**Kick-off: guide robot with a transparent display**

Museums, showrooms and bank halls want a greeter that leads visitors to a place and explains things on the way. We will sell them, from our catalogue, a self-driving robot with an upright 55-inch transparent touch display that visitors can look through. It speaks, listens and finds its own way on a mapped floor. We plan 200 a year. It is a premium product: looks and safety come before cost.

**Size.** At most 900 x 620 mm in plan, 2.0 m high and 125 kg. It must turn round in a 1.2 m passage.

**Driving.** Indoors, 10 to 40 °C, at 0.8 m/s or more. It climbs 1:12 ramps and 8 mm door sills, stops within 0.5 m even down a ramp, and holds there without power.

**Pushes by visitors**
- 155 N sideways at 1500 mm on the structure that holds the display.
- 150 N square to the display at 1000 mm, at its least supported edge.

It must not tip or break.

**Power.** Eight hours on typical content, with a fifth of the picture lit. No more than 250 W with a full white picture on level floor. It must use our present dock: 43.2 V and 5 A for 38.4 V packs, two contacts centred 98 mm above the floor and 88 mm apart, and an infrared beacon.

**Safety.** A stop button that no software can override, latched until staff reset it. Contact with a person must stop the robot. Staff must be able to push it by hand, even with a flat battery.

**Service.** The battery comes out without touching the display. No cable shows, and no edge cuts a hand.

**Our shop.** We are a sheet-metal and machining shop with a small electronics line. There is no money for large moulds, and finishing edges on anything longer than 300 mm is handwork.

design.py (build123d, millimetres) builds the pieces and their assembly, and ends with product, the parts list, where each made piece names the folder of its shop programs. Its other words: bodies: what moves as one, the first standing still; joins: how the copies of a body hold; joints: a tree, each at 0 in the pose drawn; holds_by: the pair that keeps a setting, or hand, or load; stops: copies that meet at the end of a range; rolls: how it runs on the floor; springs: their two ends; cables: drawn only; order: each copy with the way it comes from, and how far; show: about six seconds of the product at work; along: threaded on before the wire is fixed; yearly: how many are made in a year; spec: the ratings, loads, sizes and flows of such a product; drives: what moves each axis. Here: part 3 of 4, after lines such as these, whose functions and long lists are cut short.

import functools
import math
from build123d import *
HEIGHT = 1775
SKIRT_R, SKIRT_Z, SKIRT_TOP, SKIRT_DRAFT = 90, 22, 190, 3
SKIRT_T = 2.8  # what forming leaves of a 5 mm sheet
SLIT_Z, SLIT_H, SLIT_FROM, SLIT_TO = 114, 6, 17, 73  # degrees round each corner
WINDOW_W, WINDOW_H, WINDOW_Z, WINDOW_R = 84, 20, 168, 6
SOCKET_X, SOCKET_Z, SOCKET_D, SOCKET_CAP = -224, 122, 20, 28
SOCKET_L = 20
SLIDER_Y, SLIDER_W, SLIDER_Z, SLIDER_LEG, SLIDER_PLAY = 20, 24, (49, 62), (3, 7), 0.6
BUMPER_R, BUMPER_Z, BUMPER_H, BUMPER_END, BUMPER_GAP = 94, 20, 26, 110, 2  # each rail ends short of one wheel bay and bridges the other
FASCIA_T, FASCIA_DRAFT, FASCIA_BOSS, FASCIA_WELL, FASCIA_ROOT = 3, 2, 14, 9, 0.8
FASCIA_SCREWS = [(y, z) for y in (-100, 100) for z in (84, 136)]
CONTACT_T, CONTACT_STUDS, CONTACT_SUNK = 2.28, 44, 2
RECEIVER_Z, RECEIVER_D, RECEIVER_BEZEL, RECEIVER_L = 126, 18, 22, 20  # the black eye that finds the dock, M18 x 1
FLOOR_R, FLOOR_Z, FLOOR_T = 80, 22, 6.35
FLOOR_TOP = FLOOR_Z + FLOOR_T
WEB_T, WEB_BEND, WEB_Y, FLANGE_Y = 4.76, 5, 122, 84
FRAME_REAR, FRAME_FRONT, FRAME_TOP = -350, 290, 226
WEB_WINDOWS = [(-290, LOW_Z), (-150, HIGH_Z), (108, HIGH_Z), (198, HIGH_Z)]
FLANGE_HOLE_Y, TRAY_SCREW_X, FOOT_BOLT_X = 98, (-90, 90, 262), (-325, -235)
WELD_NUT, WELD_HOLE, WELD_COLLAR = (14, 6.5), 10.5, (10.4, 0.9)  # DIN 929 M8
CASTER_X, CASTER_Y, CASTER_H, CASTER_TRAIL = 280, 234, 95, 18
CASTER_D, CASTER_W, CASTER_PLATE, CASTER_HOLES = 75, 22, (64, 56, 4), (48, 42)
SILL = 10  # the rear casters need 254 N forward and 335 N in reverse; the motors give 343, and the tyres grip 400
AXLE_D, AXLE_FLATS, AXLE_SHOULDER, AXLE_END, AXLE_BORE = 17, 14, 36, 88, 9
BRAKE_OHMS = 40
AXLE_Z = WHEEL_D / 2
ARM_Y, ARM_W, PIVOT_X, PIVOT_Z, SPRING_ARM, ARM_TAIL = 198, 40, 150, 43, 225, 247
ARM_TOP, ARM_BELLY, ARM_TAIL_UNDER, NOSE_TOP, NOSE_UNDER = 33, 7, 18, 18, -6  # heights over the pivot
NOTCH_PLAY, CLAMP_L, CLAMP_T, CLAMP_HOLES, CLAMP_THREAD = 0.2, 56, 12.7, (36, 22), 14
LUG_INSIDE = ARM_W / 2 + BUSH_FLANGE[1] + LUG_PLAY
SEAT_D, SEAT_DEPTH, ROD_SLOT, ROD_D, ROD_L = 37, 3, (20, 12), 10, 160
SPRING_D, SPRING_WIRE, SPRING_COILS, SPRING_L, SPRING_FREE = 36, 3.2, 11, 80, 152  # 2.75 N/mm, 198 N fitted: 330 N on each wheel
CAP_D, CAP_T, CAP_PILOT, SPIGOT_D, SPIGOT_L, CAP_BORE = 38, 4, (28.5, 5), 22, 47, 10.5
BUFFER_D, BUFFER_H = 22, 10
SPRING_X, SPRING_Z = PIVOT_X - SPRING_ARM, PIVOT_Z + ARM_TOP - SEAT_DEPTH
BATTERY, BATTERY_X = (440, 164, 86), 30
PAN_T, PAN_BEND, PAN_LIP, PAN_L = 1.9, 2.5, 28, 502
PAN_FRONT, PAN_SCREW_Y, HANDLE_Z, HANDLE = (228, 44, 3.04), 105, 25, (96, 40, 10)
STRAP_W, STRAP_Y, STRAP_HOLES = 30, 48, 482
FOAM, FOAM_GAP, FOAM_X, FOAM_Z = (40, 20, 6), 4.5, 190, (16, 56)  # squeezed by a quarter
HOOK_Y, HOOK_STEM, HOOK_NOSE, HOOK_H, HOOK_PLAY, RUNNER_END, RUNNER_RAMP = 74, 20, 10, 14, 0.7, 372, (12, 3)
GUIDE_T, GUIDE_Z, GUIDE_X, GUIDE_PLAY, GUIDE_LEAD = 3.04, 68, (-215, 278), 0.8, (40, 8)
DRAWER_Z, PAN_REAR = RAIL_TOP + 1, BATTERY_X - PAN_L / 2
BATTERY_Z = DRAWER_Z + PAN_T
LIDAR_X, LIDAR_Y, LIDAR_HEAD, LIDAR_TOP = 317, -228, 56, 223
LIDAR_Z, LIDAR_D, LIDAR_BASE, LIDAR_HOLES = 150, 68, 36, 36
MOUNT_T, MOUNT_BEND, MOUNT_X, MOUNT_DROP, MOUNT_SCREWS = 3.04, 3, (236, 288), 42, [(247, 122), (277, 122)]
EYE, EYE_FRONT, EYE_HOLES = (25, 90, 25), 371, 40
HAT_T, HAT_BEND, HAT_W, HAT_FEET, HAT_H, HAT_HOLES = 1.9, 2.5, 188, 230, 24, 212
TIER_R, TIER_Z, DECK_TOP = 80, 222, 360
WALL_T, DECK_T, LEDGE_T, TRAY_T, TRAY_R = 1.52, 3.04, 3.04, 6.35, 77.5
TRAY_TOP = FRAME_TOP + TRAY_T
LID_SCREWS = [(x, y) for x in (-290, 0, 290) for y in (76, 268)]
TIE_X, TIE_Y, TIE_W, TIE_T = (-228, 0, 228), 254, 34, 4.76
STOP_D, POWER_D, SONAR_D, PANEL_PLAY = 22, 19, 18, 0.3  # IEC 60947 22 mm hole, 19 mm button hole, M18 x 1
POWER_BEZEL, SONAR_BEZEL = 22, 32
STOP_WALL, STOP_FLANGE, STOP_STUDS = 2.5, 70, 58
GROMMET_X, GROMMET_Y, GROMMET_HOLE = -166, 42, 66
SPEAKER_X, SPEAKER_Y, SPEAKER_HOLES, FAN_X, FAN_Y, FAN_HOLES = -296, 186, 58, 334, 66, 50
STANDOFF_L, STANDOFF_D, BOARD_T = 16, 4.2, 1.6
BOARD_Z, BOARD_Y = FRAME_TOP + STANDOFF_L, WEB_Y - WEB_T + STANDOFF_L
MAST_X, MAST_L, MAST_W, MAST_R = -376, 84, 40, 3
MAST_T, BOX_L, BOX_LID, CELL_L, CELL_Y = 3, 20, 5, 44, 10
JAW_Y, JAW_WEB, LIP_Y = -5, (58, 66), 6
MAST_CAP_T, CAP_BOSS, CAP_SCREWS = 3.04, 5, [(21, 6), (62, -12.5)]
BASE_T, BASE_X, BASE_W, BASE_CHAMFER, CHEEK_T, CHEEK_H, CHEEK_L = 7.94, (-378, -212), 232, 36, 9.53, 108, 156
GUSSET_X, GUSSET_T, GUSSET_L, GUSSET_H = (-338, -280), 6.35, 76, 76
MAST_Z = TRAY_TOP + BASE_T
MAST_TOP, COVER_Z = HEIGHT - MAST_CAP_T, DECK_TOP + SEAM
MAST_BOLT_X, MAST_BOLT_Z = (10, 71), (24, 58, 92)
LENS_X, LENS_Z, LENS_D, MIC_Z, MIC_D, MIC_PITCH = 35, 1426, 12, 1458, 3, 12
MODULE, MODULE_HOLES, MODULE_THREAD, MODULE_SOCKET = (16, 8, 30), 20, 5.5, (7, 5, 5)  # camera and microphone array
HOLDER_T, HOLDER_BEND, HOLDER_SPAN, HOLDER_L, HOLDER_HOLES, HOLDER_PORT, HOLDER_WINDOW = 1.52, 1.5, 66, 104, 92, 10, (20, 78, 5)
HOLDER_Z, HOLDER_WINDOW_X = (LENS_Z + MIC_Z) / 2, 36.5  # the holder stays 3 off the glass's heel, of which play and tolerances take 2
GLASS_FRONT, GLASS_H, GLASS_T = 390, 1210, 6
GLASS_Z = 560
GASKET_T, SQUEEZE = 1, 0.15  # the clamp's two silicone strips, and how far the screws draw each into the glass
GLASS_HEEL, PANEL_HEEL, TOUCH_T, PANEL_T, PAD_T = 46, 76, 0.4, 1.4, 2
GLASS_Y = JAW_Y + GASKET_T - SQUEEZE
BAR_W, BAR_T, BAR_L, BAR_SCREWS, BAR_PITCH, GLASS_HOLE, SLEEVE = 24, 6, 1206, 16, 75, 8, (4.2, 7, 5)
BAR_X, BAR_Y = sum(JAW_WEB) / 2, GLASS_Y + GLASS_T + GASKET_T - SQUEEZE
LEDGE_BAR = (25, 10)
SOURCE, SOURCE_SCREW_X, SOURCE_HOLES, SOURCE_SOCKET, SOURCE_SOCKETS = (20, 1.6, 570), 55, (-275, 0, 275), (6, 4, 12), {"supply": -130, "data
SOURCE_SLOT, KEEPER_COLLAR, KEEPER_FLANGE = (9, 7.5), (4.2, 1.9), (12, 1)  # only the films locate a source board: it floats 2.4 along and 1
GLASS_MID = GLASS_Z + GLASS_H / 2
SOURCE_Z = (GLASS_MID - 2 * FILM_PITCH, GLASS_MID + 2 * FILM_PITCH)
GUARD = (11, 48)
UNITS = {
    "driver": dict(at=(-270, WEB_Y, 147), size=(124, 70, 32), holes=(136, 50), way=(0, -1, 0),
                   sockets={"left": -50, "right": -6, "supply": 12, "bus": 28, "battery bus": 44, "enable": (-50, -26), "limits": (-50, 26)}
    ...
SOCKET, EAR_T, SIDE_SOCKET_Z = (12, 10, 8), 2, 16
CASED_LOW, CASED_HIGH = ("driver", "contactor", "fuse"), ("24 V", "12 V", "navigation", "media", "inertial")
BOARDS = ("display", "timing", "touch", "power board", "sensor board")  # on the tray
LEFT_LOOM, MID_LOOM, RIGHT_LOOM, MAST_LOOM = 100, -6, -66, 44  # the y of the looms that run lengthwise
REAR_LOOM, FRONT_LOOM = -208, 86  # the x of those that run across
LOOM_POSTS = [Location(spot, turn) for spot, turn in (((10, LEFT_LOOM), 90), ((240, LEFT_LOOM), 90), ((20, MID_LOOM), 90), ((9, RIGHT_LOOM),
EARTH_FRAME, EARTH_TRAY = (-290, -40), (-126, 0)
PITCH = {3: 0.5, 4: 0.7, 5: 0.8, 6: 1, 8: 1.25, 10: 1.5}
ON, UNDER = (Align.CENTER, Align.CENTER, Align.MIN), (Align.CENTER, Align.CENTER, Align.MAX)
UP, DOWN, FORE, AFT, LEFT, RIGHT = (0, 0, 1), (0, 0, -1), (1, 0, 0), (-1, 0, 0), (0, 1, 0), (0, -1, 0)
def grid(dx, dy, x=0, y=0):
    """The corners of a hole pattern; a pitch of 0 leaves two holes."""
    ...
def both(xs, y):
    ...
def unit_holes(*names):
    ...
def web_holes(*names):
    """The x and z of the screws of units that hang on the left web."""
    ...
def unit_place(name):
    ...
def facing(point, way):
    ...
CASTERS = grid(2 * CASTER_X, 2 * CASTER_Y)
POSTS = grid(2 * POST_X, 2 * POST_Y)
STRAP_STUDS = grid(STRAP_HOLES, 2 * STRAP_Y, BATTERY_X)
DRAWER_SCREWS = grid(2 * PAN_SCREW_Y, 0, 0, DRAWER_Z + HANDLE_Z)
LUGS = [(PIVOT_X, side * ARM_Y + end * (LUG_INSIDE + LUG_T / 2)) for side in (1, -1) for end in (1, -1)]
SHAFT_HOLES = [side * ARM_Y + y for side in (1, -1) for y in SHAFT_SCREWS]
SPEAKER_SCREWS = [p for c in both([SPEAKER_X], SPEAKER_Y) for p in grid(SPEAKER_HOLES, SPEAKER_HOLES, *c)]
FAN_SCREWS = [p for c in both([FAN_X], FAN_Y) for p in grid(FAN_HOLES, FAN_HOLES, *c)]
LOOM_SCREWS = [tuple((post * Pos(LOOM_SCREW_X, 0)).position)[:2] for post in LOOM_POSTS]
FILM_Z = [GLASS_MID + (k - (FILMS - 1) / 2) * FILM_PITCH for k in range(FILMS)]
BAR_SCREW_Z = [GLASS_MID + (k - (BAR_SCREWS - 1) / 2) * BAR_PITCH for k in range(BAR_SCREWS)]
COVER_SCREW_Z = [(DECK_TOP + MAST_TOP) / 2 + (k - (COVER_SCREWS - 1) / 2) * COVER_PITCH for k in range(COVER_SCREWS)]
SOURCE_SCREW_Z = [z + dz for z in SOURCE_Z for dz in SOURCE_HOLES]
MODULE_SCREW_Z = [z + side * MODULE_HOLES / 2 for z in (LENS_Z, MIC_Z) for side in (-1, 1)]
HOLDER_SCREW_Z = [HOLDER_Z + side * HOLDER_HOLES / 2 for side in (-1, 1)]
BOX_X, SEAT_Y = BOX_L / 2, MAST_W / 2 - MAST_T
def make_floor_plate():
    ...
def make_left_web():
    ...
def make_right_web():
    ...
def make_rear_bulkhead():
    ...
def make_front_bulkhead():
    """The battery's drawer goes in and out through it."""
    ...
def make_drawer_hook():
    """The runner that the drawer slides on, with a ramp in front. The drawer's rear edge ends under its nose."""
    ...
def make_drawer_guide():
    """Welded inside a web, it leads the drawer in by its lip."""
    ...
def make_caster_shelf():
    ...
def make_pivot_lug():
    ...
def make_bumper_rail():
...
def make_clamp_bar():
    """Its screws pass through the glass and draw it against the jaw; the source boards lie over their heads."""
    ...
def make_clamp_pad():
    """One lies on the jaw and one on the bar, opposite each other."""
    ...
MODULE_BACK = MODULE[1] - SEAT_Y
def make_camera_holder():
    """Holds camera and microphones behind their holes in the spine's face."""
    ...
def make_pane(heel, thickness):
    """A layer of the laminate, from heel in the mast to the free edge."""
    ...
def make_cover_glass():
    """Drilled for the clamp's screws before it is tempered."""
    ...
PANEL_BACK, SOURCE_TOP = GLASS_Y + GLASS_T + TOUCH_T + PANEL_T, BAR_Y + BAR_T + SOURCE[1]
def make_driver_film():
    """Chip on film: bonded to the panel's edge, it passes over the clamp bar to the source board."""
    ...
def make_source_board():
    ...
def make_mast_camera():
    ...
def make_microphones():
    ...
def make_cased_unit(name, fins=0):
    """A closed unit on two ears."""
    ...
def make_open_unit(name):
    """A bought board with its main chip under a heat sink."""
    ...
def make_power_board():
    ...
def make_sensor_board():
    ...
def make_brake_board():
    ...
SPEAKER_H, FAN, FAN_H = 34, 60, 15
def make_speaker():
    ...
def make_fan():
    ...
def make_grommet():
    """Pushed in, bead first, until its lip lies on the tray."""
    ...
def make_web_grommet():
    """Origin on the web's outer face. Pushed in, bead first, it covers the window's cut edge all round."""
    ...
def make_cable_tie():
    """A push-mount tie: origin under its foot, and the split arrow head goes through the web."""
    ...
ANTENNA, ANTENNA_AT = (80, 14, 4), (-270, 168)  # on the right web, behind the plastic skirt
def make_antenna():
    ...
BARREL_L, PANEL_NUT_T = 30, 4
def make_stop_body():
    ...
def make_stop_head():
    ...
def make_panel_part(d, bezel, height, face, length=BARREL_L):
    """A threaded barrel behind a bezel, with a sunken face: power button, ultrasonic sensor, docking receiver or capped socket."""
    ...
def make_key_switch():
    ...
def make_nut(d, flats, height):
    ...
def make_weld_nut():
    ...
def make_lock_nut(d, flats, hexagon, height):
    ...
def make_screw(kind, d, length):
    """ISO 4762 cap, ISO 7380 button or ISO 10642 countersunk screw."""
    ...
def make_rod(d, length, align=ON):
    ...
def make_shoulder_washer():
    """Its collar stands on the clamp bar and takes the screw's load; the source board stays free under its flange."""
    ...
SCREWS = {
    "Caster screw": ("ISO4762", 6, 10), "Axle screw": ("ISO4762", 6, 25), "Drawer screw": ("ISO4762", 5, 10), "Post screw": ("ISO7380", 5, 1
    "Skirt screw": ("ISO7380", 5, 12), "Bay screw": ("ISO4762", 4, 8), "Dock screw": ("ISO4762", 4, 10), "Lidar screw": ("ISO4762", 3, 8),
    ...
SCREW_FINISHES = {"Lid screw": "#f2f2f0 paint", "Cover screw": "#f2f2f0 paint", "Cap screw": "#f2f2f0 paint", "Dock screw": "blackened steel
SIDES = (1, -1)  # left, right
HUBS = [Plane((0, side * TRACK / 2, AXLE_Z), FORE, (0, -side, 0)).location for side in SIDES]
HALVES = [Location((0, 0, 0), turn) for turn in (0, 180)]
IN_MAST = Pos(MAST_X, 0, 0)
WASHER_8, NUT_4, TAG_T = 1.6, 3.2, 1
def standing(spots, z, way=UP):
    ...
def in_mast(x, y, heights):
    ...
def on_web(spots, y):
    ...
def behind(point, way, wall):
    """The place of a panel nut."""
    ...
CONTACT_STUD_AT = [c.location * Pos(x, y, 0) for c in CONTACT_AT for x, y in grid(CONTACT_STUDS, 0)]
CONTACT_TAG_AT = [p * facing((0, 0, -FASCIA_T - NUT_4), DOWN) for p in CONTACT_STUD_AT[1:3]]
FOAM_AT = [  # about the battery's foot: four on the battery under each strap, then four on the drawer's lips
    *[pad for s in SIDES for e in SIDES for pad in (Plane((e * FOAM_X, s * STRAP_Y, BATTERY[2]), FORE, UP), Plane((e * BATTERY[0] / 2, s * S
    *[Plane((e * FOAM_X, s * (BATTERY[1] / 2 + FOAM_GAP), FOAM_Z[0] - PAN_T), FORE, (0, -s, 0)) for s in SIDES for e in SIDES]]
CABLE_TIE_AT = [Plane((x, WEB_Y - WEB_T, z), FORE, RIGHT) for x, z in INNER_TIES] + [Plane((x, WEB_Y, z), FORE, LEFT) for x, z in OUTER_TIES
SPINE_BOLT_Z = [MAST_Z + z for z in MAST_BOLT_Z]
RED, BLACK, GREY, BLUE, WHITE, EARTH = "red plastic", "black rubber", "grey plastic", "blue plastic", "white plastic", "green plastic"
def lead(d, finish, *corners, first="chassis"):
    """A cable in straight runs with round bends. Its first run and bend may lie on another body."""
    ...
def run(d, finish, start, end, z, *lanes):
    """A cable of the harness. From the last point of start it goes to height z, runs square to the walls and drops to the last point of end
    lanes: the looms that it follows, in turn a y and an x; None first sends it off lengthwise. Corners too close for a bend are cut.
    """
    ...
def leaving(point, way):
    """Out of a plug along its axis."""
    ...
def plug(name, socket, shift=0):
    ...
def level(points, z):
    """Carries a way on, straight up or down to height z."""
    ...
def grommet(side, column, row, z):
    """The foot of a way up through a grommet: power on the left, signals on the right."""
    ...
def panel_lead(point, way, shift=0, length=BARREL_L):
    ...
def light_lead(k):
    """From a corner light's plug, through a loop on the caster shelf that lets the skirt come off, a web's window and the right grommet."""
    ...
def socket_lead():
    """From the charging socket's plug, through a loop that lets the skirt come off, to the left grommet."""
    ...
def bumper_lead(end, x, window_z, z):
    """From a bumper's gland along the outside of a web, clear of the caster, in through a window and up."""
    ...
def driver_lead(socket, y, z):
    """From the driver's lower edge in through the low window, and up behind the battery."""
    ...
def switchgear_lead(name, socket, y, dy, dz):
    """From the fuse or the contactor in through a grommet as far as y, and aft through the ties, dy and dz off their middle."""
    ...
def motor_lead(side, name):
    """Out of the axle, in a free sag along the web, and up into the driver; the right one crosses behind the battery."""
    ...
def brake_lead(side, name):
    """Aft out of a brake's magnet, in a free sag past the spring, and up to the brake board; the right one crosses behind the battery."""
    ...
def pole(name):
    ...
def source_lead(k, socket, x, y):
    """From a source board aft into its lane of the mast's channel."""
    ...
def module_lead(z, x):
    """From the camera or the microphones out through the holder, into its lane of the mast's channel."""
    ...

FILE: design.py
def wiring():
    tag = lambda k: (CONTACT_TAG_AT[k] * Pos(0, 0, TAG_T / 2)).position + Vector(0, 0, 5)
    dock = lambda k, column: [*level([tag(k), tag(k) + Vector(0, 0, 14), tag(k) + Vector(50, 0, 14)], 198), grommet(1, column, -1.9, 198)]
    fan = lambda side: leaving((FAN_X - FAN / 2, side * FAN_Y, TRAY_TOP + FAN_H / 2), AFT)
    speaker = lambda side: [(SPEAKER_X, side * SPEAKER_Y, TRAY_TOP + SPEAKER_H)]
    outward = lambda way, y: [way[0], (way[0].X, y, way[0].Z)]
    lidar, aerial = (LIDAR_X + 2 - LIDAR_D / 2 - SOCKET[2], LIDAR_Y, LIDAR_Z + SIDE_SOCKET_Z), (ANTENNA_AT[0] + ANTENNA[0] / 2, -WEB_Y - ANTENNA[2] / 2, ANTENNA_AT[1])
    window, fuse = WEB_WINDOWS[2][0], level(plug("fuse", "in"), 160)
    bond, key = [Vector(p) - Vector(0, 4, 0) for p in pole("minus")], lambda shift: panel_lead(Vector(KEY_AT) + Vector(shift, 0, 0), LEFT)
    tail = [(MAST_X + x, y, GLASS_Z + z) for x, y, z in ((PANEL_HEEL + 2, PANEL_BACK, 14), (PANEL_HEEL + 2, 13, 14), (43, 15.5, 14))]
    return [
        # In the bay and on the left web
        lead(5, RED, pole("plus")[0], (312, *tuple(pole("plus")[0])[1:]), (312, *fuse[1][1:]), *fuse[::-1]),
        run(5, RED, plug("fuse", "out"), plug("contactor", "in"), 176),
        lead(3, GREY, *level(pole("bus"), 150), (-250, BATTERY_POLES["bus"], 150), *driver_lead("battery bus", 70, 150)[::-1]),
        motor_lead(1, "left"),
        motor_lead(-1, "right"),
        brake_lead(1, "left"),
        brake_lead(-1, "right"),
        lead(3, GREY, *outward(plug("driver", "enable"), 206), *outward(plug("brake board", "enable"), 206)[::-1]),
        lead(5, EARTH, *level(bond, 162), (-252, -8, 162), (-252, EARTH_FRAME[1], FLOOR_TOP + 6), (EARTH_FRAME[0] + 6, EARTH_FRAME[1], FLOOR_TOP + 2.5)),
        lead(5, EARTH, (EARTH_FRAME[0], EARTH_FRAME[1] - 6, FLOOR_TOP + 2.5), (EARTH_FRAME[0], -76, FLOOR_TOP + 6), (EARTH_FRAME[0], -76, 168),
             *level([grommet(1, 0.6, -2, 168)], 300), (EARTH_TRAY[0], -34, 300), (EARTH_TRAY[0], -34, TRAY_TOP + 6), (EARTH_TRAY[0], EARTH_TRAY[1] - 5, TRAY_TOP + 2.5)),
        # Power, up through the left grommet
        run(5, RED, [*switchgear_lead("contactor", "out", 92, 1.5, 2.7), grommet(1, -1.1, 1.8, 168)], plug("power board", "battery", -3.6), 272),
        run(5, BLACK, [*level(pole("minus"), 158), (-100, 30, 158), grommet(1, -0.2, 0.9, 158)], plug("power board", "battery", 3.6), 272),
        run(8, BLACK, [*driver_lead("supply", 50, 184), grommet(1, -1.8, 0.4, 184)], plug("power board", "drive"), 294),
        run(3, BLACK, dock(0, -0.8), plug("power board", "dock", 2.5), 276),
        run(3, RED, dock(1, -1.3), plug("power board", "dock", -2.5), 276),
        run(6, BLACK, socket_lead(), plug("power board", "socket"), 286),
        run(4, GREY, [*switchgear_lead("contactor", "coil", 82, -3, 0), grommet(1, 2, 0.4, 174)], plug("power board", "coil"), 300, None),
        run(5, RED, [*switchgear_lead("fuse", "live", 90, 1.5, -2.7), grommet(1, 1.3, 1.6, 158)], plug("power board", "live"), 272),
        run(5, GREY, [*level(outward(plug("brake board", "loop"), 170), 140), (-132, 170, 172), (-132, 112, 172), grommet(1, 0.2, 2.1, 186)], plug("power board", "brake"), 280, None),
        # Signals, up through the right grommet
        run(4, GREY, [*driver_lead("bus", 30, 176), grommet(-1, -2, 0, 176)], plug("navigation", "bus"), 288, MID_LOOM, FRONT_LOOM),
        run(5, BLUE, [lidar, (window, *lidar[1:]), (window, -102, lidar[2]), (-110, -102, lidar[2]), grommet(-1, 1, -1.6, lidar[2])], plug("navigation", "lidar"), 284, None, FRONT_LOOM),
        run(4.5, BLACK, [(EYE_FRONT - EYE[0] - SOCKET[2], 0, WINDOW_Z), (-90, 0, WINDOW_Z), grommet(-1, 1.2, 0, WINDOW_Z)], plug("navigation", "depth"), 282, MID_LOOM, FRONT_LOOM),
        run(1.5, BLACK, [aerial, (-174, -128, 172), (-174, -108, 172), grommet(-1, 0, -0.6, 194)], plug("media", "antenna"), 266, RIGHT_LOOM),
        run(3, GREY, [*bumper_lead(1, 176, 156, 192), (-80, 106, 192), (-100, -20, 192), grommet(-1, 0.4, 1, 192)], plug("sensor board", "front bumper"), 276, MID_LOOM),
        run(3, GREY, [*outward(plug("driver", "limits"), 186), (-176, 186, 173), (-176, 108, 173), (-200, 84, 208), (-200, 0, 208), grommet(-1, -0.9, 0.2, 208)],
            plug("sensor board", "limits"), 282, None),
        run(3, GREY, [*bumper_lead(-1, -316, 65, 192), grommet(-1, -1.6, -1.2, 192)], plug("sensor board", "rear bumper"), 264, MID_LOOM),
        run(4, GREY, [*level(panel_lead(RECEIVER_AT, RECEIVER_WAY, length=RECEIVER_L), 186), grommet(-1, -1.2, 1.4, 186)], plug("sensor board", "dock"), 304, None),
        run(3, GREY, light_lead(0), plug("sensor board", "light 1"), 264, None),
        run(3, GREY, light_lead(1), plug("sensor board", "light 2"), 272),
        run(3, GREY, light_lead(2), plug("sensor board", "light 3"), 268, MID_LOOM),
        run(3, GREY, light_lead(3), plug("sensor board", "light 4"), 272, None),
        # Supplies on the tray
        run(6, BLACK, plug("power board", "24 V"), plug("24 V", "in"), 294, LEFT_LOOM),
        run(5, BLACK, plug("power board", "12 V"), plug("12 V", "in"), 290),
        run(4, BLACK, plug("24 V", "out"), plug("display", "supply"), 292),
        run(6, BLACK, plug("24 V", "panel"), plug("timing", "supply"), 318, MID_LOOM),
        run(4, BLACK, plug("12 V", "navigation"), plug("navigation", "supply"), 288),
        run(4, BLACK, plug("12 V", "media"), plug("media", "supply"), 300, MID_LOOM),
        run(4, BLACK, plug("12 V", "sensors"), plug("sensor board", "supply"), 296, None, FRONT_LOOM),
        # Data on the tray
        run(3, GREY, plug("navigation", "serial"), plug("sensor board", "serial"), 272, None),
        run(4, RED, plug("power board", "relays"), plug("sensor board", "relays"), 268),
        run(3, GREY, plug("navigation", "inertial"), plug("inertial", "usb"), 272),
        run(5, BLUE, plug("navigation", "media"), plug("media", "network"), 284),
        run(6, BLACK, plug("media", "video"), plug("display", "video"), 290),
        run(1, WHITE, plug("display", "panel"), plug("timing", "in"), 264, None, FRONT_LOOM, RIGHT_LOOM),
        run(3, GREY, plug("touch", "usb"), plug("media", "touch"), 276, None),
        # Buttons, ultrasonic sensors, fans and speakers
        run(4, GREY, panel_lead(POWER_AT, AFT), plug("power board", "button"), 298, None, REAR_LOOM),
        run(4, RED, panel_lead(STOP_AT, AFT, 3), plug("power board", "stop"), 302, None, REAR_LOOM),
        run(3, GREY, panel_lead(STOP_AT, AFT, -3), plug("sensor board", "stop"), 308),
        run(4, RED, key(3), plug("power board", "key"), 340, None),
        run(3, GREY, key(-3), plug("sensor board", "reset"), 334, LEFT_LOOM),
        run(3, GREY, panel_lead(*SONARS[0]), plug("sensor board", "left sonar"), 310, LEFT_LOOM),
        run(3, GREY, panel_lead(*SONARS[1]), plug("sensor board", "right sonar"), 310, RIGHT_LOOM),
        run(3, GREY, panel_lead(*SONARS[2]), plug("sensor board", "rear sonar"), 294, RIGHT_LOOM),
        run(2, RED, fan(1), plug("sensor board", "left fan"), 264, LEFT_LOOM),
        run(2, RED, fan(-1), plug("sensor board", "right fan"), 304, None),
        run(3, RED, speaker(1), plug("media", "left"), 278, None, REAR_LOOM),
        run(3, RED, speaker(-1), plug("media", "right"), 282, None, REAR_LOOM),
        # Down the mast's channel, and out of it under the deck; the white ones are flat cables
        run(1, WHITE, source_lead(0, "data", 41, 12), plug("timing", "lower data"), 294, MAST_LOOM, REAR_LOOM, MID_LOOM),
        run(1, WHITE, source_lead(1, "data", 39, 15.5), plug("timing", "upper data"), 292, MAST_LOOM, REAR_LOOM, MID_LOOM),
        run(3, RED, source_lead(0, "supply", 34.5, 12), plug("timing", "lower supply"), 324, MAST_LOOM, REAR_LOOM, MID_LOOM),
        run(3, RED, source_lead(1, "supply", 30.5, 12), plug("timing", "upper supply"), 316, MAST_LOOM, REAR_LOOM, MID_LOOM),
        run(1, WHITE, tail, plug("touch", "sensor"), 266, MAST_LOOM, REAR_LOOM, MID_LOOM),
        run(3, BLACK, module_lead(LENS_Z, 26.5), plug("media", "camera"), 286, MAST_LOOM, REAR_LOOM),
        run(2, GREY, module_lead(MIC_Z, 22.5), plug("media", "microphones"), 264, MAST_LOOM, REAR_LOOM, RIGHT_LOOM),
    ]


if __name__ == "__main__":
    screw = {name: make_screw(*size) for name, size in SCREWS.items()}
    shelf, lug, rail, weld_nut = make_caster_shelf(), make_pivot_lug(), make_bumper_rail(), make_weld_nut()
    caster_plate, caster_fork, caster_wheel = make_caster_plate(), make_caster_fork(), make_caster_wheel()
    axle, stator, winding, hall, magnets = make_motor_axle(), make_motor_stator(), make_motor_winding(), make_hall_board(), make_motor_magnets()
    shell, hub_cover, encoder, tyre = make_motor_shell(), make_motor_cover(), make_encoder_ring(), make_tyre()
    races = {name: (make_ring(bore, middle, width), make_ring(middle + 0.1, outside, width)) for name, (bore, middle, outside, width) in BEARINGS.items()}
    arm, clamp, bush, cap, brake_disc, brake_magnet = make_swing_arm(), make_axle_clamp(), make_pivot_bush(), make_spring_cap(), make_brake_disc(), make_brake_magnet()
    shaft, spring, buffer = make_pivot_shaft(), make_ring(SPRING_D - 2 * SPRING_WIRE, SPRING_D, SPRING_L), make_ring(ROD_D + 0.4, BUFFER_D, BUFFER_H)
    rod, jam_nut, lock_nut = make_rod(ROD_D, ROD_L, UNDER), make_nut(ROD_D, 16, 5), make_lock_nut(ROD_D, 16, 8.4, 11.4)
    strap, foam, hook, post, bumper = make_battery_strap(), make_pad(*FOAM), make_drawer_hook(), make_skirt_post(), make_bumper()
    strap_stud, strap_nut, tag, tag_nut = make_rod(5, 12), make_lock_nut(5, 8, 4.7, 6.2), make_ring(4.3, 10, TAG_T), make_lock_nut(4, 7, 3.2, 5)
    lens, strip, contact, stud, contact_nut = make_light_lens(), make_light_strip(), make_charging_contact(), make_rod(4, 16), make_nut(4, 7, NUT_4)
    ledge, lid, tie, gusset, tray_grommet = make_hatch_ledge(), make_lid(), make_wall_tie(), make_foot_gusset(), make_grommet()
    standoff, speaker, fan, film, source = make_ring(3, STANDOFF_D, STANDOFF_L), make_speaker(), make_fan(), make_driver_film(), make_source_board()
    sonar, sonar_nut, washer = make_panel_part(SONAR_D, SONAR_BEZEL, 4, 16), make_nut(SONAR_D, 24, PANEL_NUT_T), make_ring(8.4, 16, WASHER_8)
    guide, loom_post, slider, clamp_pad, sleeve = make_drawer_guide(), make_loom_post(), make_skirt_slider(), make_clamp_pad(), make_ring(*SLEEVE)
    well_stud, well_nut, web_grommet, cable_tie, keeper = make_rod(3, 10), make_lock_nut(3, 5.5, 2.4, 4), make_web_grommet(), make_cable_tie(), make_shoulder_washer()
    assembly = Compound(children=[
        Pos(0, 0, FLOOR_Z) * make_floor_plate(),  # Floor plate-1
        Pos(0, 0, FLOOR_TOP) * make_left_web(),  # Left web-1
        Pos(0, 0, FLOOR_TOP) * make_right_web(),  # Right web-1
        Pos(FRAME_REAR, 0, FLOOR_TOP) * make_rear_bulkhead(),  # Rear bulkhead-1
        Pos(FRAME_FRONT - WEB_T, 0, FLOOR_TOP) * make_front_bulkhead(),  # Front bulkhead-1
        *[Pos(x, y, FLOOR_TOP) * shelf for x, y in CASTERS],  # Caster shelf
        *[Pos(x, y, PIVOT_Z) * lug for x, y in LUGS],  # Pivot lug
        *[Pos(0, s * HOOK_Y, FLOOR_TOP) * hook for s in SIDES],  # Drawer hook
        *[Plane((0, 0, GUIDE_Z), FORE, (0, 0, s)).location * guide for s in SIDES],  # Drawer guide
        *[half * Pos(0, 0, FLOOR_TOP) * rail for half in HALVES],  # Bumper rail
        *[p * weld_nut for p in standing(both(FOOT_BOLT_X, FLANGE_HOLE_Y), FRAME_TOP - WEB_T, DOWN)],  # Weld nut
        *[Plane((x, s * WEB_Y, z), FORE, (0, s, 0)).location * web_grommet for s in SIDES for x, z in WEB_WINDOWS],  # Web grommet
        *[p.location * cable_tie for p in CABLE_TIE_AT],  # Cable tie
        *[Pos(x, y, CASTER_H) * caster_plate for x, y in CASTERS],  # Caster plate
        *[Pos(x, y, CASTER_H) * caster_fork for x, y in CASTERS],  # Caster fork
        *[facing((x - CASTER_TRAIL, y, CASTER_D / 2), LEFT) * caster_wheel for x, y in CASTERS],  # Caster wheel
        *[p * screw["Caster screw"] for c in CASTERS for p in standing(grid(*CASTER_HOLES, *c), CASTER_H - CASTER_PLATE[2], DOWN)],  # Caster screw
        *[hub * axle for hub in HUBS],  # Motor axle
        *[hub * stator for hub in HUBS],  # Motor stator
        *[hub * winding for hub in HUBS],  # Motor winding
        *[hub * hall for hub in HUBS],  # Hall board
        *[hub * magnets for hub in HUBS],  # Motor rotor
        *[hub * shell for hub in HUBS],  # Motor shell
        *[hub * hub_cover for hub in HUBS],  # Motor cover
        *[hub * encoder for hub in HUBS],  # Encoder ring
        *[hub * tyre for hub in HUBS],  # Tyre
        *[hub * Pos(0, 0, BEARING_Z[0]) * races["6002"][0] for hub in HUBS],  # Outboard inner ring
        *[hub * Pos(0, 0, BEARING_Z[0]) * races["6002"][1] for hub in HUBS],  # Outboard outer ring
        *[hub * Pos(0, 0, BEARING_Z[1]) * races["6003"][0] for hub in HUBS],  # Inboard inner ring
        *[hub * Pos(0, 0, BEARING_Z[1]) * races["6003"][1] for hub in HUBS],  # Inboard outer ring
        *[hub * brake_disc for hub in HUBS],  # Brake disc
        *[hub * brake_magnet for hub in HUBS],  # Brake magnet
        *[Pos(PIVOT_X, s * ARM_Y, PIVOT_Z) * arm for s in SIDES],  # Swing arm
        *[facing((PIVOT_X, s * ARM_Y + e * LUG_INSIDE, PIVOT_Z), (0, -e, 0)) * bush for s in SIDES for e in SIDES],  # Pivot bush
        *[Pos(0, s * ARM_Y, AXLE_Z + AXLE_FLATS / 2) * clamp for s in SIDES],  # Axle clamp
        *[p * screw["Axle screw"] for s in SIDES for p in standing(grid(*CLAMP_HOLES, 0, s * ARM_Y), AXLE_Z + AXLE_FLATS / 2 + CLAMP_T)],  # Axle screw
        *[Plane((PIVOT_X, s * ARM_Y, PIVOT_Z), UP, LEFT).location * shaft for s in SIDES],  # Pivot shaft
        *[Pos(PIVOT_X, y, PIVOT_Z + NOSE_TOP) * screw["Shaft screw"] for y in SHAFT_HOLES],  # Shaft screw
        *[facing((SPRING_X, s * ARM_Y, FLOOR_Z - 6 + ROD_L), UP) * rod for s in SIDES],  # Spring rod
        *[facing((SPRING_X, s * ARM_Y, FLOOR_Z), DOWN) * jam_nut for s in SIDES],  # Rod nut
        *[Pos(SPRING_X, s * ARM_Y, FLOOR_TOP) * buffer for s in SIDES],  # Droop buffer
        *[Pos(SPRING_X, s * ARM_Y, SPRING_Z + SPRING_L - SPIGOT_L - BUFFER_H) * buffer for s in SIDES],  # Bump buffer
        *[Pos(SPRING_X, s * ARM_Y, SPRING_Z) * spring for s in SIDES],  # Suspension spring
        *[Pos(SPRING_X, s * ARM_Y, SPRING_Z + SPRING_L) * cap for s in SIDES],  # Spring cap
        *[Pos(SPRING_X, s * ARM_Y, SPRING_Z + SPRING_L + CAP_T) * lock_nut for s in SIDES],  # Preload nut
        Pos(BATTERY_X, 0, DRAWER_Z) * make_battery_drawer(),  # Battery drawer-1
        Pos(FRAME_FRONT, 0, DRAWER_Z) * make_drawer_front(),  # Drawer front-1
        Plane((FRAME_FRONT + PAN_FRONT[2], 0, DRAWER_Z + HANDLE_Z), LEFT, FORE).location * make_drawer_handle(),  # Drawer handle-1
        *[facing((FRAME_FRONT, y, DRAWER_Z + HANDLE_Z), AFT) * screw["Handle screw"] for y, _ in grid(HANDLE[0], 0)],  # Handle screw
        *[Pos(x, y, DRAWER_Z) * strap_stud for x, y in STRAP_STUDS],  # Strap stud
        Pos(BATTERY_X, 0, BATTERY_Z) * make_battery(),  # Battery-1
        *[Pos(BATTERY_X, 0, BATTERY_Z) * p.location * foam for p in FOAM_AT],  # Battery pad
        *[Pos(BATTERY_X, s * STRAP_Y, BATTERY_Z) * strap for s in SIDES],  # Battery strap
        *[p * strap_nut for p in standing(STRAP_STUDS, BATTERY_Z + PAN_T)],  # Strap nut
        *[facing((FRAME_FRONT + PAN_FRONT[2], y, z), FORE) * screw["Drawer screw"] for y, z in DRAWER_SCREWS],  # Drawer screw
        unit_place("driver") * make_cased_unit("driver", 7),  # Motor driver-1
        unit_place("contactor") * make_cased_unit("contactor"),  # Main contactor-1
        unit_place("fuse") * make_cased_unit("fuse"),  # Main fuse-1
        unit_place("brake board") * make_brake_board(),  # Brake board-1
        *[p * screw["Bay screw"] for p in on_web(web_holes(*CASED_LOW), WEB_Y + EAR_T)],  # Bay screw
        Pos(*EARTH_FRAME, FLOOR_TOP) * make_ring(5.3, 12, TAG_T),  # Frame earth tag-1
        Pos(*EARTH_FRAME, FLOOR_TOP + TAG_T) * screw["Frame earth screw"],  # Frame earth screw-1
        Pos(0, 0, 0) * make_docking_panel(),  # Docking panel-1
        *[facing((FRAME_REAR - FASCIA_T, y, z), AFT) * screw["Dock screw"] for y, z in FASCIA_SCREWS],  # Dock screw
        facing(RECEIVER_AT, RECEIVER_WAY) * make_panel_part(RECEIVER_D, RECEIVER_BEZEL, 2, 16, RECEIVER_L),  # Docking receiver-1
        behind(RECEIVER_AT, RECEIVER_WAY, FASCIA_T) * sonar_nut,  # Receiver nut-1
        *[c.location * contact for c in CONTACT_AT],  # Charging contact
        *[p * facing((0, 0, CONTACT_T), DOWN) * stud for p in CONTACT_STUD_AT],  # Contact stud
        *[p * facing((0, 0, -FASCIA_T), DOWN) * contact_nut for p in CONTACT_STUD_AT],  # Contact nut
        *[p * tag for p in CONTACT_TAG_AT],  # Contact tag
        *[p * Pos(0, 0, TAG_T) * tag_nut for p in CONTACT_TAG_AT],  # Tag nut
        Pos(0, 0, LIDAR_Z) * make_lidar_bracket(),  # Lidar bracket-1
        Pos(LIDAR_X, LIDAR_Y, LIDAR_Z) * make_lidar(),  # Lidar-1
        *[p * screw["Lidar screw"] for p in standing(grid(LIDAR_HOLES, LIDAR_HOLES, LIDAR_X, LIDAR_Y), LIDAR_Z - MOUNT_T, DOWN)],  # Lidar screw
        *[facing((x, -WEB_Y - MOUNT_T, z), RIGHT) * screw["Bracket screw"] for x, z in MOUNT_SCREWS],  # Bracket screw
        Pos(FRAME_FRONT, 0, WINDOW_Z) * make_camera_bracket(),  # Camera bracket-1
        Pos(EYE_FRONT - EYE[0], 0, WINDOW_Z) * make_depth_camera(),  # Depth camera-1
        *[facing((EYE_FRONT - EYE[0] - HAT_T, y, WINDOW_Z), AFT) * screw["Camera screw"] for _, y in grid(0, EYE_HOLES)],  # Camera screw
        *[facing((FRAME_FRONT + HAT_T, y, WINDOW_Z), FORE) * screw["Hat screw"] for _, y in grid(0, HAT_HOLES)],  # Hat screw
        Pos(ANTENNA_AT[0], -WEB_Y, ANTENNA_AT[1]) * make_antenna(),  # Antenna-1
        *[half * Pos(0, 0, BUMPER_Z) * bumper for half in HALVES],  # Bumper
        *[Pos(x, y, FLOOR_TOP) * post for x, y in POSTS],  # Skirt post
        *[p * screw["Post screw"] for p in standing(POSTS, FLOOR_Z, DOWN)],  # Post screw
        Pos(0, 0, FLOOR_TOP + POST_L) * make_slot_plate(),  # Slot plate-1
        Pos(0, 0, 0) * make_left_skirt(),  # Left skirt-1
        Pos(0, 0, 0) * make_right_skirt(),  # Right skirt-1
        *[Pos(0, s * SLIDER_Y, 0) * half * slider for s in SIDES for half in HALVES],  # Skirt slider
        *[p * screw["Skirt screw"] for p in standing(POSTS, SKIRT_TOP)],  # Skirt screw
        *[corner * Pos(0, 0, SLIT_Z) * lens for corner in CORNERS],  # Light lens
        *[corner * Pos(0, 0, SLIT_Z) * strip for corner in CORNERS],  # Light strip
        facing(SOCKET_AT, SOCKET_WAY) * make_panel_part(SOCKET_D, SOCKET_CAP, 4, 18, SOCKET_L),  # Charging socket-1
        behind(SOCKET_AT, SOCKET_WAY, SKIRT_T) * make_nut(SOCKET_D, 26, PANEL_NUT_T),  # Socket nut-1
        Pos(0, 0, FRAME_TOP) * make_tray(),  # Tray-1
        *[p * screw["Tray screw"] for p in standing(both(TRAY_SCREW_X, FLANGE_HOLE_Y), TRAY_TOP)],  # Tray screw
        *[Pos(x, y, FRAME_TOP) * tray_grommet for x, y in both([GROMMET_X], GROMMET_Y)],  # Grommet
        *[p * standoff for p in standing(unit_holes(*BOARDS), FRAME_TOP) + on_web(web_holes("brake board"), WEB_Y - WEB_T)],  # Standoff
        Pos(UNITS["24 V"]["at"]) * make_cased_unit("24 V", 5),  # Display converter-1
        Pos(UNITS["12 V"]["at"]) * make_cased_unit("12 V", 5),  # Computer converter-1
        Pos(UNITS["navigation"]["at"]) * make_cased_unit("navigation", 21),  # Navigation computer-1
        Pos(UNITS["media"]["at"]) * make_cased_unit("media", 14),  # Media computer-1
        Pos(UNITS["inertial"]["at"]) * make_cased_unit("inertial"),  # Inertial sensor-1
        Pos(UNITS["display"]["at"]) * make_open_unit("display"),  # Display controller-1
        Pos(UNITS["timing"]["at"]) * make_open_unit("timing"),  # Timing controller-1
        Pos(UNITS["touch"]["at"]) * make_open_unit("touch"),  # Touch controller-1
        Pos(UNITS["power board"]["at"]) * make_power_board(),  # Power board-1
        Pos(UNITS["sensor board"]["at"]) * make_sensor_board(),  # Sensor board-1
        *[p * screw["Board screw"] for p in standing(unit_holes(*BOARDS), BOARD_Z + BOARD_T) + on_web(web_holes("brake board"), BOARD_Y + BOARD_T)],  # Board screw
        *[Pos(x, y, TRAY_TOP) * speaker for x, y in both([SPEAKER_X], SPEAKER_Y)],  # Speaker
        *[p * screw["Unit screw"] for p in standing(unit_holes(*CASED_HIGH) + SPEAKER_SCREWS, TRAY_TOP + EAR_T)],  # Unit screw
        *[Pos(x, y, TRAY_TOP) * fan for x, y in both([FAN_X], FAN_Y)],  # Fan
        *[p * screw["Fan screw"] for p in standing(FAN_SCREWS, TRAY_TOP + FAN_H)],  # Fan screw
        *[Pos(0, 0, TRAY_TOP) * p * loom_post for p in LOOM_POSTS],  # Loom post
        *[p * screw["Loom screw"] for p in standing(LOOM_SCREWS, TRAY_TOP + PAN_T)],  # Loom screw
        Pos(*EARTH_TRAY, TRAY_TOP) * tag,  # Tray earth tag-1
        Pos(*EARTH_TRAY, TRAY_TOP + TAG_T) * screw["Tray earth screw"],  # Tray earth screw-1
        Pos(0, 0, TIER_Z) * make_tier_wall(),  # Tier wall-1

        Pos(0, 0, DECK_TOP - DECK_T) * make_deck(),  # Deck-1
        *[half * Pos(0, 0, DECK_TOP - DECK_T - LEDGE_T) * ledge for half in HALVES],  # Hatch ledge
        *[half * Pos(x, TIE_Y, TRAY_TOP) * tie for half in HALVES for x in TIE_X],  # Wall tie
        *[p * screw["Tie screw"] for p in standing(both(TIE_X, TIE_Y), TRAY_TOP + TIE_T)],  # Tie screw
        *[half * Pos(0, 0, DECK_TOP - DECK_T) * lid for half in HALVES],  # Lid
        *[half * p * screw["Lid screw"] for half in HALVES for p in standing(LID_SCREWS, DECK_TOP)],  # Lid screw
        facing(WELL_AT, AFT) * make_stop_well(),  # Stop well-1
        *[facing(p, FORE) * well_stud for p in WELL_STUDS],  # Well stud
        *[behind(p, AFT, WALL_T + STOP_WALL) * well_nut for p in WELL_STUDS],  # Well nut
        facing(STOP_AT, AFT) * make_stop_body(),  # Stop switch-1
        facing(STOP_AT, AFT) * make_stop_head(),  # Stop button-1
        behind(STOP_AT, AFT, STOP_WALL) * make_nut(STOP_D, 27, PANEL_NUT_T),  # Stop nut-1
        facing(POWER_AT, AFT) * make_panel_part(POWER_D, POWER_BEZEL, 2, 15),  # Power button-1
        behind(POWER_AT, AFT, WALL_T) * make_nut(POWER_D, 22, PANEL_NUT_T),  # Power nut-1
        Plane(KEY_AT, FORE, LEFT).location * make_key_switch(),  # Key switch-1
        behind(KEY_AT, LEFT, WALL_T) * make_nut(POWER_D, 22, PANEL_NUT_T),  # Key nut-1
        *[facing(*s) * sonar for s in SONARS],  # Ultrasonic sensor
        *[behind(*s, WALL_T) * sonar_nut for s in SONARS],  # Sensor nut
        Pos(0, 0, TRAY_TOP) * make_foot_base(),  # Foot base-1
        Pos(MAST_X, -MAST_W / 2, MAST_Z) * make_foot_cheek(),  # Foot cheek-1
        *[Pos(x, -MAST_W / 2 - CHEEK_T, MAST_Z) * gusset for x in GUSSET_X],  # Foot gusset
        *[p * screw["Foot bolt"] for p in standing(both(FOOT_BOLT_X, FLANGE_HOLE_Y), MAST_Z)],  # Foot bolt
        Pos(MAST_X, 0, MAST_Z) * make_mast_spine(),  # Mast spine-1
        *[p * washer for p in in_mast(MAST_BOLT_X[0], SEAT_Y, SPINE_BOLT_Z)],  # Spine washer
        *[p * screw["Spine bolt"] for p in in_mast(MAST_BOLT_X[0], SEAT_Y + WASHER_8, SPINE_BOLT_Z)],  # Spine bolt
        Pos(MAST_X + LEDGE_X, JAW_Y + LEDGE_BAR[1] / 2, MAST_Z) * make_glass_ledge(),  # Glass ledge-1
        *[p * screw["Ledge bolt"] for p in in_mast(MAST_BOLT_X[1], JAW_Y + LEDGE_BAR[1], SPINE_BOLT_Z)],  # Ledge bolt
        *[p * screw["Ledge screw"] for p in in_mast(MAST_BOLT_X[1], JAW_Y + LEDGE_BAR[1], [LEDGE_SCREW_Z])],  # Ledge screw
        Pos(MAST_X + LEDGE_X, GLASS_Y + GLASS_T / 2, GLASS_Z - PAD_T) * make_pad(LEDGE_BAR[0], GLASS_T, PAD_T),  # Ledge pad-1
        Plane((MAST_X + BAR_X, JAW_Y, GLASS_MID), UP, LEFT).location * clamp_pad,  # Jaw pad-1
        Pos(MAST_X, GLASS_Y, GLASS_MID) * make_cover_glass(),  # Cover glass-1
        *[p * sleeve for p in in_mast(BAR_X, JAW_Y + GASKET_T, BAR_SCREW_Z)],  # Glass sleeve
        Pos(MAST_X, GLASS_Y + GLASS_T, GLASS_MID) * make_pane(PANEL_HEEL, TOUCH_T),  # Touch sensor-1
        Pos(MAST_X, PANEL_BACK - PANEL_T, GLASS_MID) * make_pane(PANEL_HEEL, PANEL_T),  # OLED panel-1
        Plane((MAST_X + MAST_L + GUARD[0] / 2, GLASS_Y, GLASS_Z + GLASS_H - GUARD[1] / 2), FORE, RIGHT).location * make_pad(*GUARD, PAD_T),  # Corner guard-1
        Plane((MAST_X + BAR_X, BAR_Y - GASKET_T, GLASS_MID), UP, LEFT).location * clamp_pad,  # Bar pad-1
        Pos(MAST_X + BAR_X, BAR_Y + BAR_T / 2, GLASS_MID) * make_clamp_bar(),  # Clamp bar-1
        *[p * screw["Bar screw"] for p in in_mast(BAR_X, BAR_Y + BAR_T, BAR_SCREW_Z)],  # Bar screw
        *[Pos(MAST_X, BAR_Y + BAR_T, z) * source for z in SOURCE_Z],  # Source board
        *[p * keeper for p in in_mast(SOURCE_SCREW_X, BAR_Y + BAR_T, SOURCE_SCREW_Z)],  # Source washer
        *[p * screw["Source screw"] for p in in_mast(SOURCE_SCREW_X, BAR_Y + BAR_T + KEEPER_COLLAR[1] + KEEPER_FLANGE[1], SOURCE_SCREW_Z)],  # Source screw
        *[Pos(MAST_X, 0, z) * film for z in FILM_Z],  # Driver film
        Pos(MAST_X + LENS_X, -SEAT_Y, LENS_Z) * make_mast_camera(),  # Mast camera-1
        Pos(MAST_X + LENS_X, -SEAT_Y, MIC_Z) * make_microphones(),  # Microphone array-1
        Pos(MAST_X + LENS_X, 0, HOLDER_Z) * make_camera_holder(),  # Camera holder-1
        *[p * screw["Module screw"] for p in in_mast(LENS_X, MODULE_BACK + HOLDER_T, MODULE_SCREW_Z)],  # Module screw
        *[p * screw["Holder screw"] for p in in_mast(LENS_X, CELL_Y + HOLDER_T, HOLDER_SCREW_Z)],  # Holder screw
        Pos(MAST_X, 0, COVER_Z) * make_mast_cover(),  # Mast cover-1
        *[p * screw["Cover screw"] for p in in_mast(BOX_X, MAST_W / 2, COVER_SCREW_Z)],  # Cover screw
        Pos(MAST_X, 0, MAST_TOP) * make_mast_cap(),  # Mast cap-1
        *[IN_MAST * p * screw["Cap screw"] for p in standing(CAP_SCREWS, HEIGHT)],  # Cap screw
    ])


def copies(name, *numbers):
    """One number: that many copies. Two: the first and the last."""
    return [f"{name}-{k}" for k in range(numbers[0] if len(numbers) > 1 else 1, numbers[-1] + 1)]


def made(name, material, finish, **words):
    return {name: {"folder": name.lower().replace(" ", "_"), "material": material, "finish": finish, **words}}


def bought(name, what, finish, material, grams, **words):
    return {name: {"bought": what, "finish": finish, "material": material, "grams": grams, **words}}


def thread(male, d, pitch, start, end):
    return {"male": male, "d": d, "pitch": pitch, "from": list(start), "to": list(end)}


def panel_part(name, nut, what, finish, grams, d, length=BARREL_L):
    return {**bought(name, what, finish, "PA6", grams, threads=[thread(True, d, 1, (0, 0, -1), (0, 0, -length))]),
            **bought(nut, f"panel nut M{d} x 1", "nickel", "brass C360", 6, threads=[thread(False, d, 1, (0, 0, 0), (0, 0, PANEL_NUT_T))])}


def put(names, way=None, travel=None):
    return {"put": [names] if isinstance(names, str) else names, **({"from": list(way), "travel": travel} if way else {})}


S235, DC01, BAR_STOCK, SHEET_AL, PROFILE = "mild steel S235", "steel DC01", "aluminium 6061-T6", "aluminium 5052-H32", "aluminium 6063-T6"
FRAME_PAINT, WHITE_PAINT = "black paint", "#f2f2f0 paint"
MOTOR = f"5.5 inch gearless hub servo motor 36 V 150 W, 4 N m, with Hall sensors, 4096-line encoder, thermistor and spring-applied brake 10 N m with {BRAKE_OHMS} ohm coil and hand release"
CASTER, STOP = "swivel plate castor 75 mm, polyurethane tyre, 60 kg", "emergency stop switch 22 mm, 30 mm mushroom, twist to release, 2 NC"
MODULE_THREADS = [thread(False, 3, PITCH[3], (0, MODULE[1], z), (0, MODULE[1] - MODULE_THREAD, z)) for _, z in grid(0, MODULE_HOLES)]
TRAY_POSTS = len(unit_holes(*BOARDS))  # the standoffs after these carry the brake board
DISPLAY = "55 inch transparent OLED touch display laminate, 24 V 150 W"
STANDING = ["Motor axle", "Motor stator", "Motor winding", "Hall board", "Outboard inner ring", "Inboard inner ring", "Brake magnet"]
TURNING = ["Motor rotor", "Motor shell", "Motor cover", "Encoder ring", "Tyre", "Outboard outer ring", "Inboard outer ring", "Brake disc"]
ON_SILL = round(math.degrees(SILL / PIVOT_X), 1)
HANDS = list(zip((1, 2), ("left", "right"), SIDES))
CASTER_NAMES = list(zip((1, 2, 3, 4), ("rear right", "rear left", "front right", "front left"), CASTERS))
CORNER_WAYS = [(-x, -y, 0) for x, y in ((1, 1), (-1, 1), (-1, -1), (1, -1))]
back = lambda way: tuple(-v for v in way)
lights = lambda *corners: [put(f"Light {part}-{k}", CORNER_WAYS[k - 1], 30) for k in corners for part in ("lens", "strip")]

product = {
    "name": "Guide robot with a 55-inch transparent display",
    "yearly": 200,
    "pieces": {
        **{k: v for name in ("Floor plate", "Left web", "Right web", "Rear bulkhead", "Front bulkhead", "Caster shelf", "Pivot lug", "Drawer hook", "Bumper rail",
                             "Drawer guide", "Foot base", "Foot cheek", "Foot gusset", "Lidar bracket") for k, v in made(name, S235, FRAME_PAINT).items()},
        **made("Axle clamp", S235, "zinc steel"), **made("Tray", SHEET_AL, FRAME_PAINT), **made("Slot plate", DC01, FRAME_PAINT), **made("Camera bracket", DC01, FRAME_PAINT),
        **made("Battery drawer", DC01, "zinc steel"), **made("Battery strap", DC01, "zinc steel"), **made("Loom post", DC01, "zinc steel"),
        **made("Drawer front", DC01, "zinc steel"), **made("Camera holder", DC01, "zinc steel"), **made("Stop well", "PA12", "#77797c plastic"),
        **{k: v for name in ("Tier wall", "Deck", "Hatch ledge") for k, v in made(name, DC01, WHITE_PAINT).items()}, **made("Wall tie", S235, WHITE_PAINT),
        **made("Lid", SHEET_AL, WHITE_PAINT), **made("Mast cap", SHEET_AL, WHITE_PAINT),
        **made("Mast spine", PROFILE, WHITE_PAINT), **made("Mast cover", PROFILE, WHITE_PAINT),
        **made("Glass ledge", BAR_STOCK, WHITE_PAINT), **made("Clamp bar", BAR_STOCK, "aluminium"),
        **made("Swing arm", BAR_STOCK, "aluminium"), **made("Spring cap", BAR_STOCK, "aluminium"), **made("Skirt post", BAR_STOCK, "aluminium"),
        **made("Pivot shaft", "alloy steel 42CrMo4", "blackened steel"), **made("Suspension spring", "spring steel", "blackened steel"),
        **made("Left skirt", "ABS", "#f2f2f0 plastic"), **made("Right skirt", "ABS", "#f2f2f0 plastic"), **made("Skirt slider", "ABS", "#f2f2f0 plastic"),
        **made("Docking panel", "ABS", "#101012 plastic"), **made("Light lens", "resin", "#3c3c42 plastic"),
        **made("Charging contact", "copper", "black nickel"),
        **made("Battery pad", "foam", "black rubber"), **made("Corner guard", "rubber EPDM", "black rubber"),
        **made("Jaw pad", "silicone", "white rubber"), **made("Bar pad", "silicone", "white rubber", folder="jaw_pad"), **made("Ledge pad", "silicone", "white rubber"),
        **made("Power board", "FR4", "green plastic"), **made("Sensor board", "FR4", "green plastic"), **made("Brake board", "FR4", "green plastic"),
        **bought("Motor axle", MOTOR, "steel", "steel C45", 140), **bought("Motor stator", MOTOR, "dark grey steel", "electrical steel M400-50A", 520),
        **bought("Motor winding", MOTOR, "copper", "copper", 290), **bought("Hall board", MOTOR, "green plastic", "FR4", 6),
        **bought("Motor rotor", MOTOR, "nickel", "steel", 270), **bought("Motor shell", MOTOR, "black paint", "aluminium A380", 320),
        **bought("Motor cover", MOTOR, "black paint", "aluminium A380", 100), **bought("Encoder ring", MOTOR, "dark grey plastic", "ferrite", 10),
        **bought("Tyre", MOTOR, "black rubber", "rubber NR", 260),
        **bought("Outboard inner ring", MOTOR, "steel", "bearing steel 100Cr6", 10), **bought("Outboard outer ring", MOTOR, "steel", "bearing steel 100Cr6", 20),
        **bought("Inboard inner ring", MOTOR, "steel", "bearing steel 100Cr6", 13), **bought("Inboard outer ring", MOTOR, "steel", "bearing steel 100Cr6", 26),
        **bought("Brake magnet", MOTOR, "zinc steel", "steel", 820), **bought("Brake disc", MOTOR, "dark grey steel", "steel", 60),
        **bought("Caster plate", CASTER, "zinc steel", "steel", 140), **bought("Caster fork", CASTER, "zinc steel", "steel", 145),
        **bought("Caster wheel", CASTER, "dark grey plastic", "PA6", 95),
        **bought("Pivot bush", "flanged sintered bronze bush 16 x 20 x 12", "bronze", "sintered bronze", 11),
        **bought("Droop buffer", "rubber buffer ring 22 x 10 x 10", "black rubber", "rubber NR", 3.5),
        **bought("Bump buffer", "rubber buffer ring 22 x 10 x 10", "black rubber", "rubber NR", 3.5),
        **bought("Weld nut", "weld nut DIN 929 M8", "black paint", "mild steel S235", 6, threads=[thread(False, 8, PITCH[8], (0, 0, -WELD_COLLAR[1]), (0, 0, WELD_NUT[1]))]),
        **bought("Battery", "LiFePO4 battery pack 38.4 V 25 Ah with protection board (BMS), thermistor and CAN port", "blue plastic", "ABS", 9800),
        **bought("Drawer handle", "bow handle 96 x 45, M5", "aluminium", "aluminium", 32,
                 threads=[thread(False, 5, PITCH[5], (x, 0, 0), (x, 0, HANDLE[2])) for x, _ in grid(HANDLE[0], 0)]),
        **bought("Main fuse", "fuse holder with fuse 30 A 58 V, two outlets", "black plastic", "PA6", 50),
        **bought("Main contactor", "DC contactor 50 A, coil 36 V 3 W", "black plastic", "PA6", 180),
        **bought("Motor driver", "two-channel hub servo motor driver 24-48 V, 15 A rated and 30 A peak a channel, CAN, isolated inputs for enable, forward limit and reverse limit", "black paint", "aluminium", 430),
        **bought("Display converter", "DC-DC converter 30-60 V to 24 V 10 A", "aluminium", "aluminium", 300),
        **bought("Computer converter", "DC-DC converter 30-60 V to 12 V 10 A", "aluminium", "aluminium", 300),
        **bought("Navigation computer", "fanless navigation computer 12 V 15 W with CAN", "dark grey paint", "aluminium", 850),
        **bought("Media computer", "media computer 12 V 15 W, 4 cores, Wi-Fi, Bluetooth, 2 x 10 W amplifier", "black paint", "aluminium", 700),
        **bought("Display controller", "display control board 24 V 8 W, HDMI, USB, RS232", "green plastic", "FR4", 160),
        **bought("Timing controller", "OLED timing control board 24 V 5 W, with the inlet and outlets for the panel's supply", "green plastic", "FR4", 70),
        **bought("Touch controller", "10-point touch controller board, USB 5 V 1 W", "green plastic", "FR4", 25),
        **bought("Inertial sensor", "inertial sensor, 6 axes, USB 5 V", "orange paint", "aluminium", 30),
        **bought("Lidar", "lidar 905 nm, 270 degrees, 25 m, 12 V 3 W", "black plastic", "PC", 190,
                 threads=[thread(False, 3, PITCH[3], (x, y, 0), (x, y, 7)) for x, y in grid(LIDAR_HOLES, LIDAR_HOLES)]),
        **bought("Depth camera", "depth camera 79 x 62 degrees, USB 5 V 2 W", "black plastic", "aluminium", 90,
                 threads=[thread(False, 3, PITCH[3], (0, y, 0), (6, y, 0)) for _, y in grid(0, EYE_HOLES)]),
        **bought("Antenna", "dual-band Wi-Fi antenna for metal faces, self-adhesive", "black plastic", "ABS", 10),
        **bought("Bumper", "safety edge 26 x 14, pressure-sensitive, self-adhesive, with 8k2 end resistor", "black rubber", "rubber EPDM", 395),
        **bought("Light strip", "LED strip 12 V 1 W, bonded face down with clear tape", "white plastic", "PC", 3),
        **bought("Speaker", "loudspeaker 10 W 8 ohm, 66 mm", "blackened steel", "steel", 190), **bought("Fan", "fan 60 x 15, 12 V 1.5 W", "black plastic", "PBT-GF30", 40),
        **bought("Grommet", "rubber grommet for a 66 mm hole", "black rubber", "rubber EPDM", 10),
        **bought("Web grommet", "oblong rubber grommet for a 76 x 34 hole", "black rubber", "rubber EPDM", 6),
        **bought("Cable tie", "push-mount cable tie for a 6.4 mm hole", "black plastic", "PA6", 1),
        **panel_part("Stop switch", "Stop nut", STOP, "#77797c plastic", 40, STOP_D), **bought("Stop button", STOP, "#7a1616 plastic", "PA6", 8),
        **panel_part("Power button", "Power nut", "latching power switch 19 mm, lit, 48 V 3 A", "stainless steel", 25, POWER_D),
        **panel_part("Key switch", "Key nut", "key switch 19 mm, 48 V 3 A: one changeover that stays to the left, one make contact that springs back from the right",
                     "stainless steel", 35, POWER_D),
        **panel_part("Ultrasonic sensor", "Sensor nut", "ultrasonic sensor M18, 5 V, trigger and echo", "#8c8e92 plastic", 20, SONAR_D),
        **panel_part("Docking receiver", "Receiver nut", "infrared docking receiver M18, left and right sector, 5 V", "black plastic", 12, RECEIVER_D, RECEIVER_L),
        **panel_part("Charging socket", "Socket nut", "charging socket, 2 poles, 10 A, with cap", "black plastic", 25, SOCKET_D, SOCKET_L),
        **bought("Cover glass", DISPLAY, "clear", "glass", 13050), **bought("Touch sensor", DISPLAY, "clear", "PET", 470),
        **bought("OLED panel", DISPLAY, "#6f6650 glass", "glass", 2950),
        **bought("Driver film", "chip-on-film source driver of the OLED panel", "amber plastic", "PET", 1, flexible=True),
        **bought("Source board", "source board of the OLED panel, with slots", "green plastic", "FR4", 50),
        **bought("Source washer", "nylon shoulder washer M3, collar 4.2 x 1.9, flange 12", "white plastic", "PA6", 0.15),
        **bought("Glass sleeve", "nylon spacer 7 x 4.2 x 5", "white plastic", "PA6", 0.15),
        **bought("Mast camera", "4K camera module, USB 5 V 1 W", "black plastic", "ABS", 8, threads=MODULE_THREADS),
        **bought("Microphone array", "four-microphone array, USB 5 V", "black plastic", "ABS", 5, threads=MODULE_THREADS),
        **bought("Frame earth tag", "ring terminal M5", "tin", "copper", 0.8), **bought("Tray earth tag", "ring terminal M4", "tin", "copper", 0.5),
        **bought("Contact tag", "ring terminal M4", "tin", "copper", 0.5), "Tag nut": {"bought": "ISO10511 M4"},
        "Strap stud": {"bought": "STUD M5x12"}, "Strap nut": {"bought": "ISO10511 M5"},
        "Well stud": {"bought": "STUD M3x10", "finish": WHITE_PAINT}, "Well nut": {"bought": "ISO10511 M3"},
        "Spring rod": {"bought": f"ROD M{ROD_D}x{ROD_L}"}, "Rod nut": {"bought": f"ISO4035 M{ROD_D}"},
        "Preload nut": {"bought": f"ISO10511 M{ROD_D}"}, "Contact stud": {"bought": "STUD M4x16", "finish": "blackened steel"},
        "Contact nut": {"bought": "ISO4032 M4"}, "Standoff": {"bought": f"STANDOFF M3x{STANDOFF_L}"}, "Spine washer": {"bought": "ISO7089 M8"},
        **{name: {"bought": f"{kind} M{d}x{length}", **({"finish": SCREW_FINISHES[name]} if name in SCREW_FINISHES else {})} for name, (kind, d, length) in SCREWS.items()},
    },
    "bodies": {
        "chassis": ["Floor plate-1"],
        **{f"{hand} arm": [f"{n}-{k}" for n in ["Swing arm", "Pivot shaft", "Axle clamp"] + STANDING] + copies("Shaft screw", 3 * k - 2, 3 * k)
           + copies("Axle screw", 4 * k - 3, 4 * k) for k, hand, _ in HANDS},
        **{f"{hand} wheel": [f"{n}-{k}" for n in TURNING] for k, hand, _ in HANDS},
        **{f"{name} fork": [f"Caster fork-{k}"] for k, name, _ in CASTER_NAMES},
        **{f"{name} caster": [f"Caster wheel-{k}"] for k, name, _ in CASTER_NAMES},
        "stop button": ["Stop button-1"],
    },
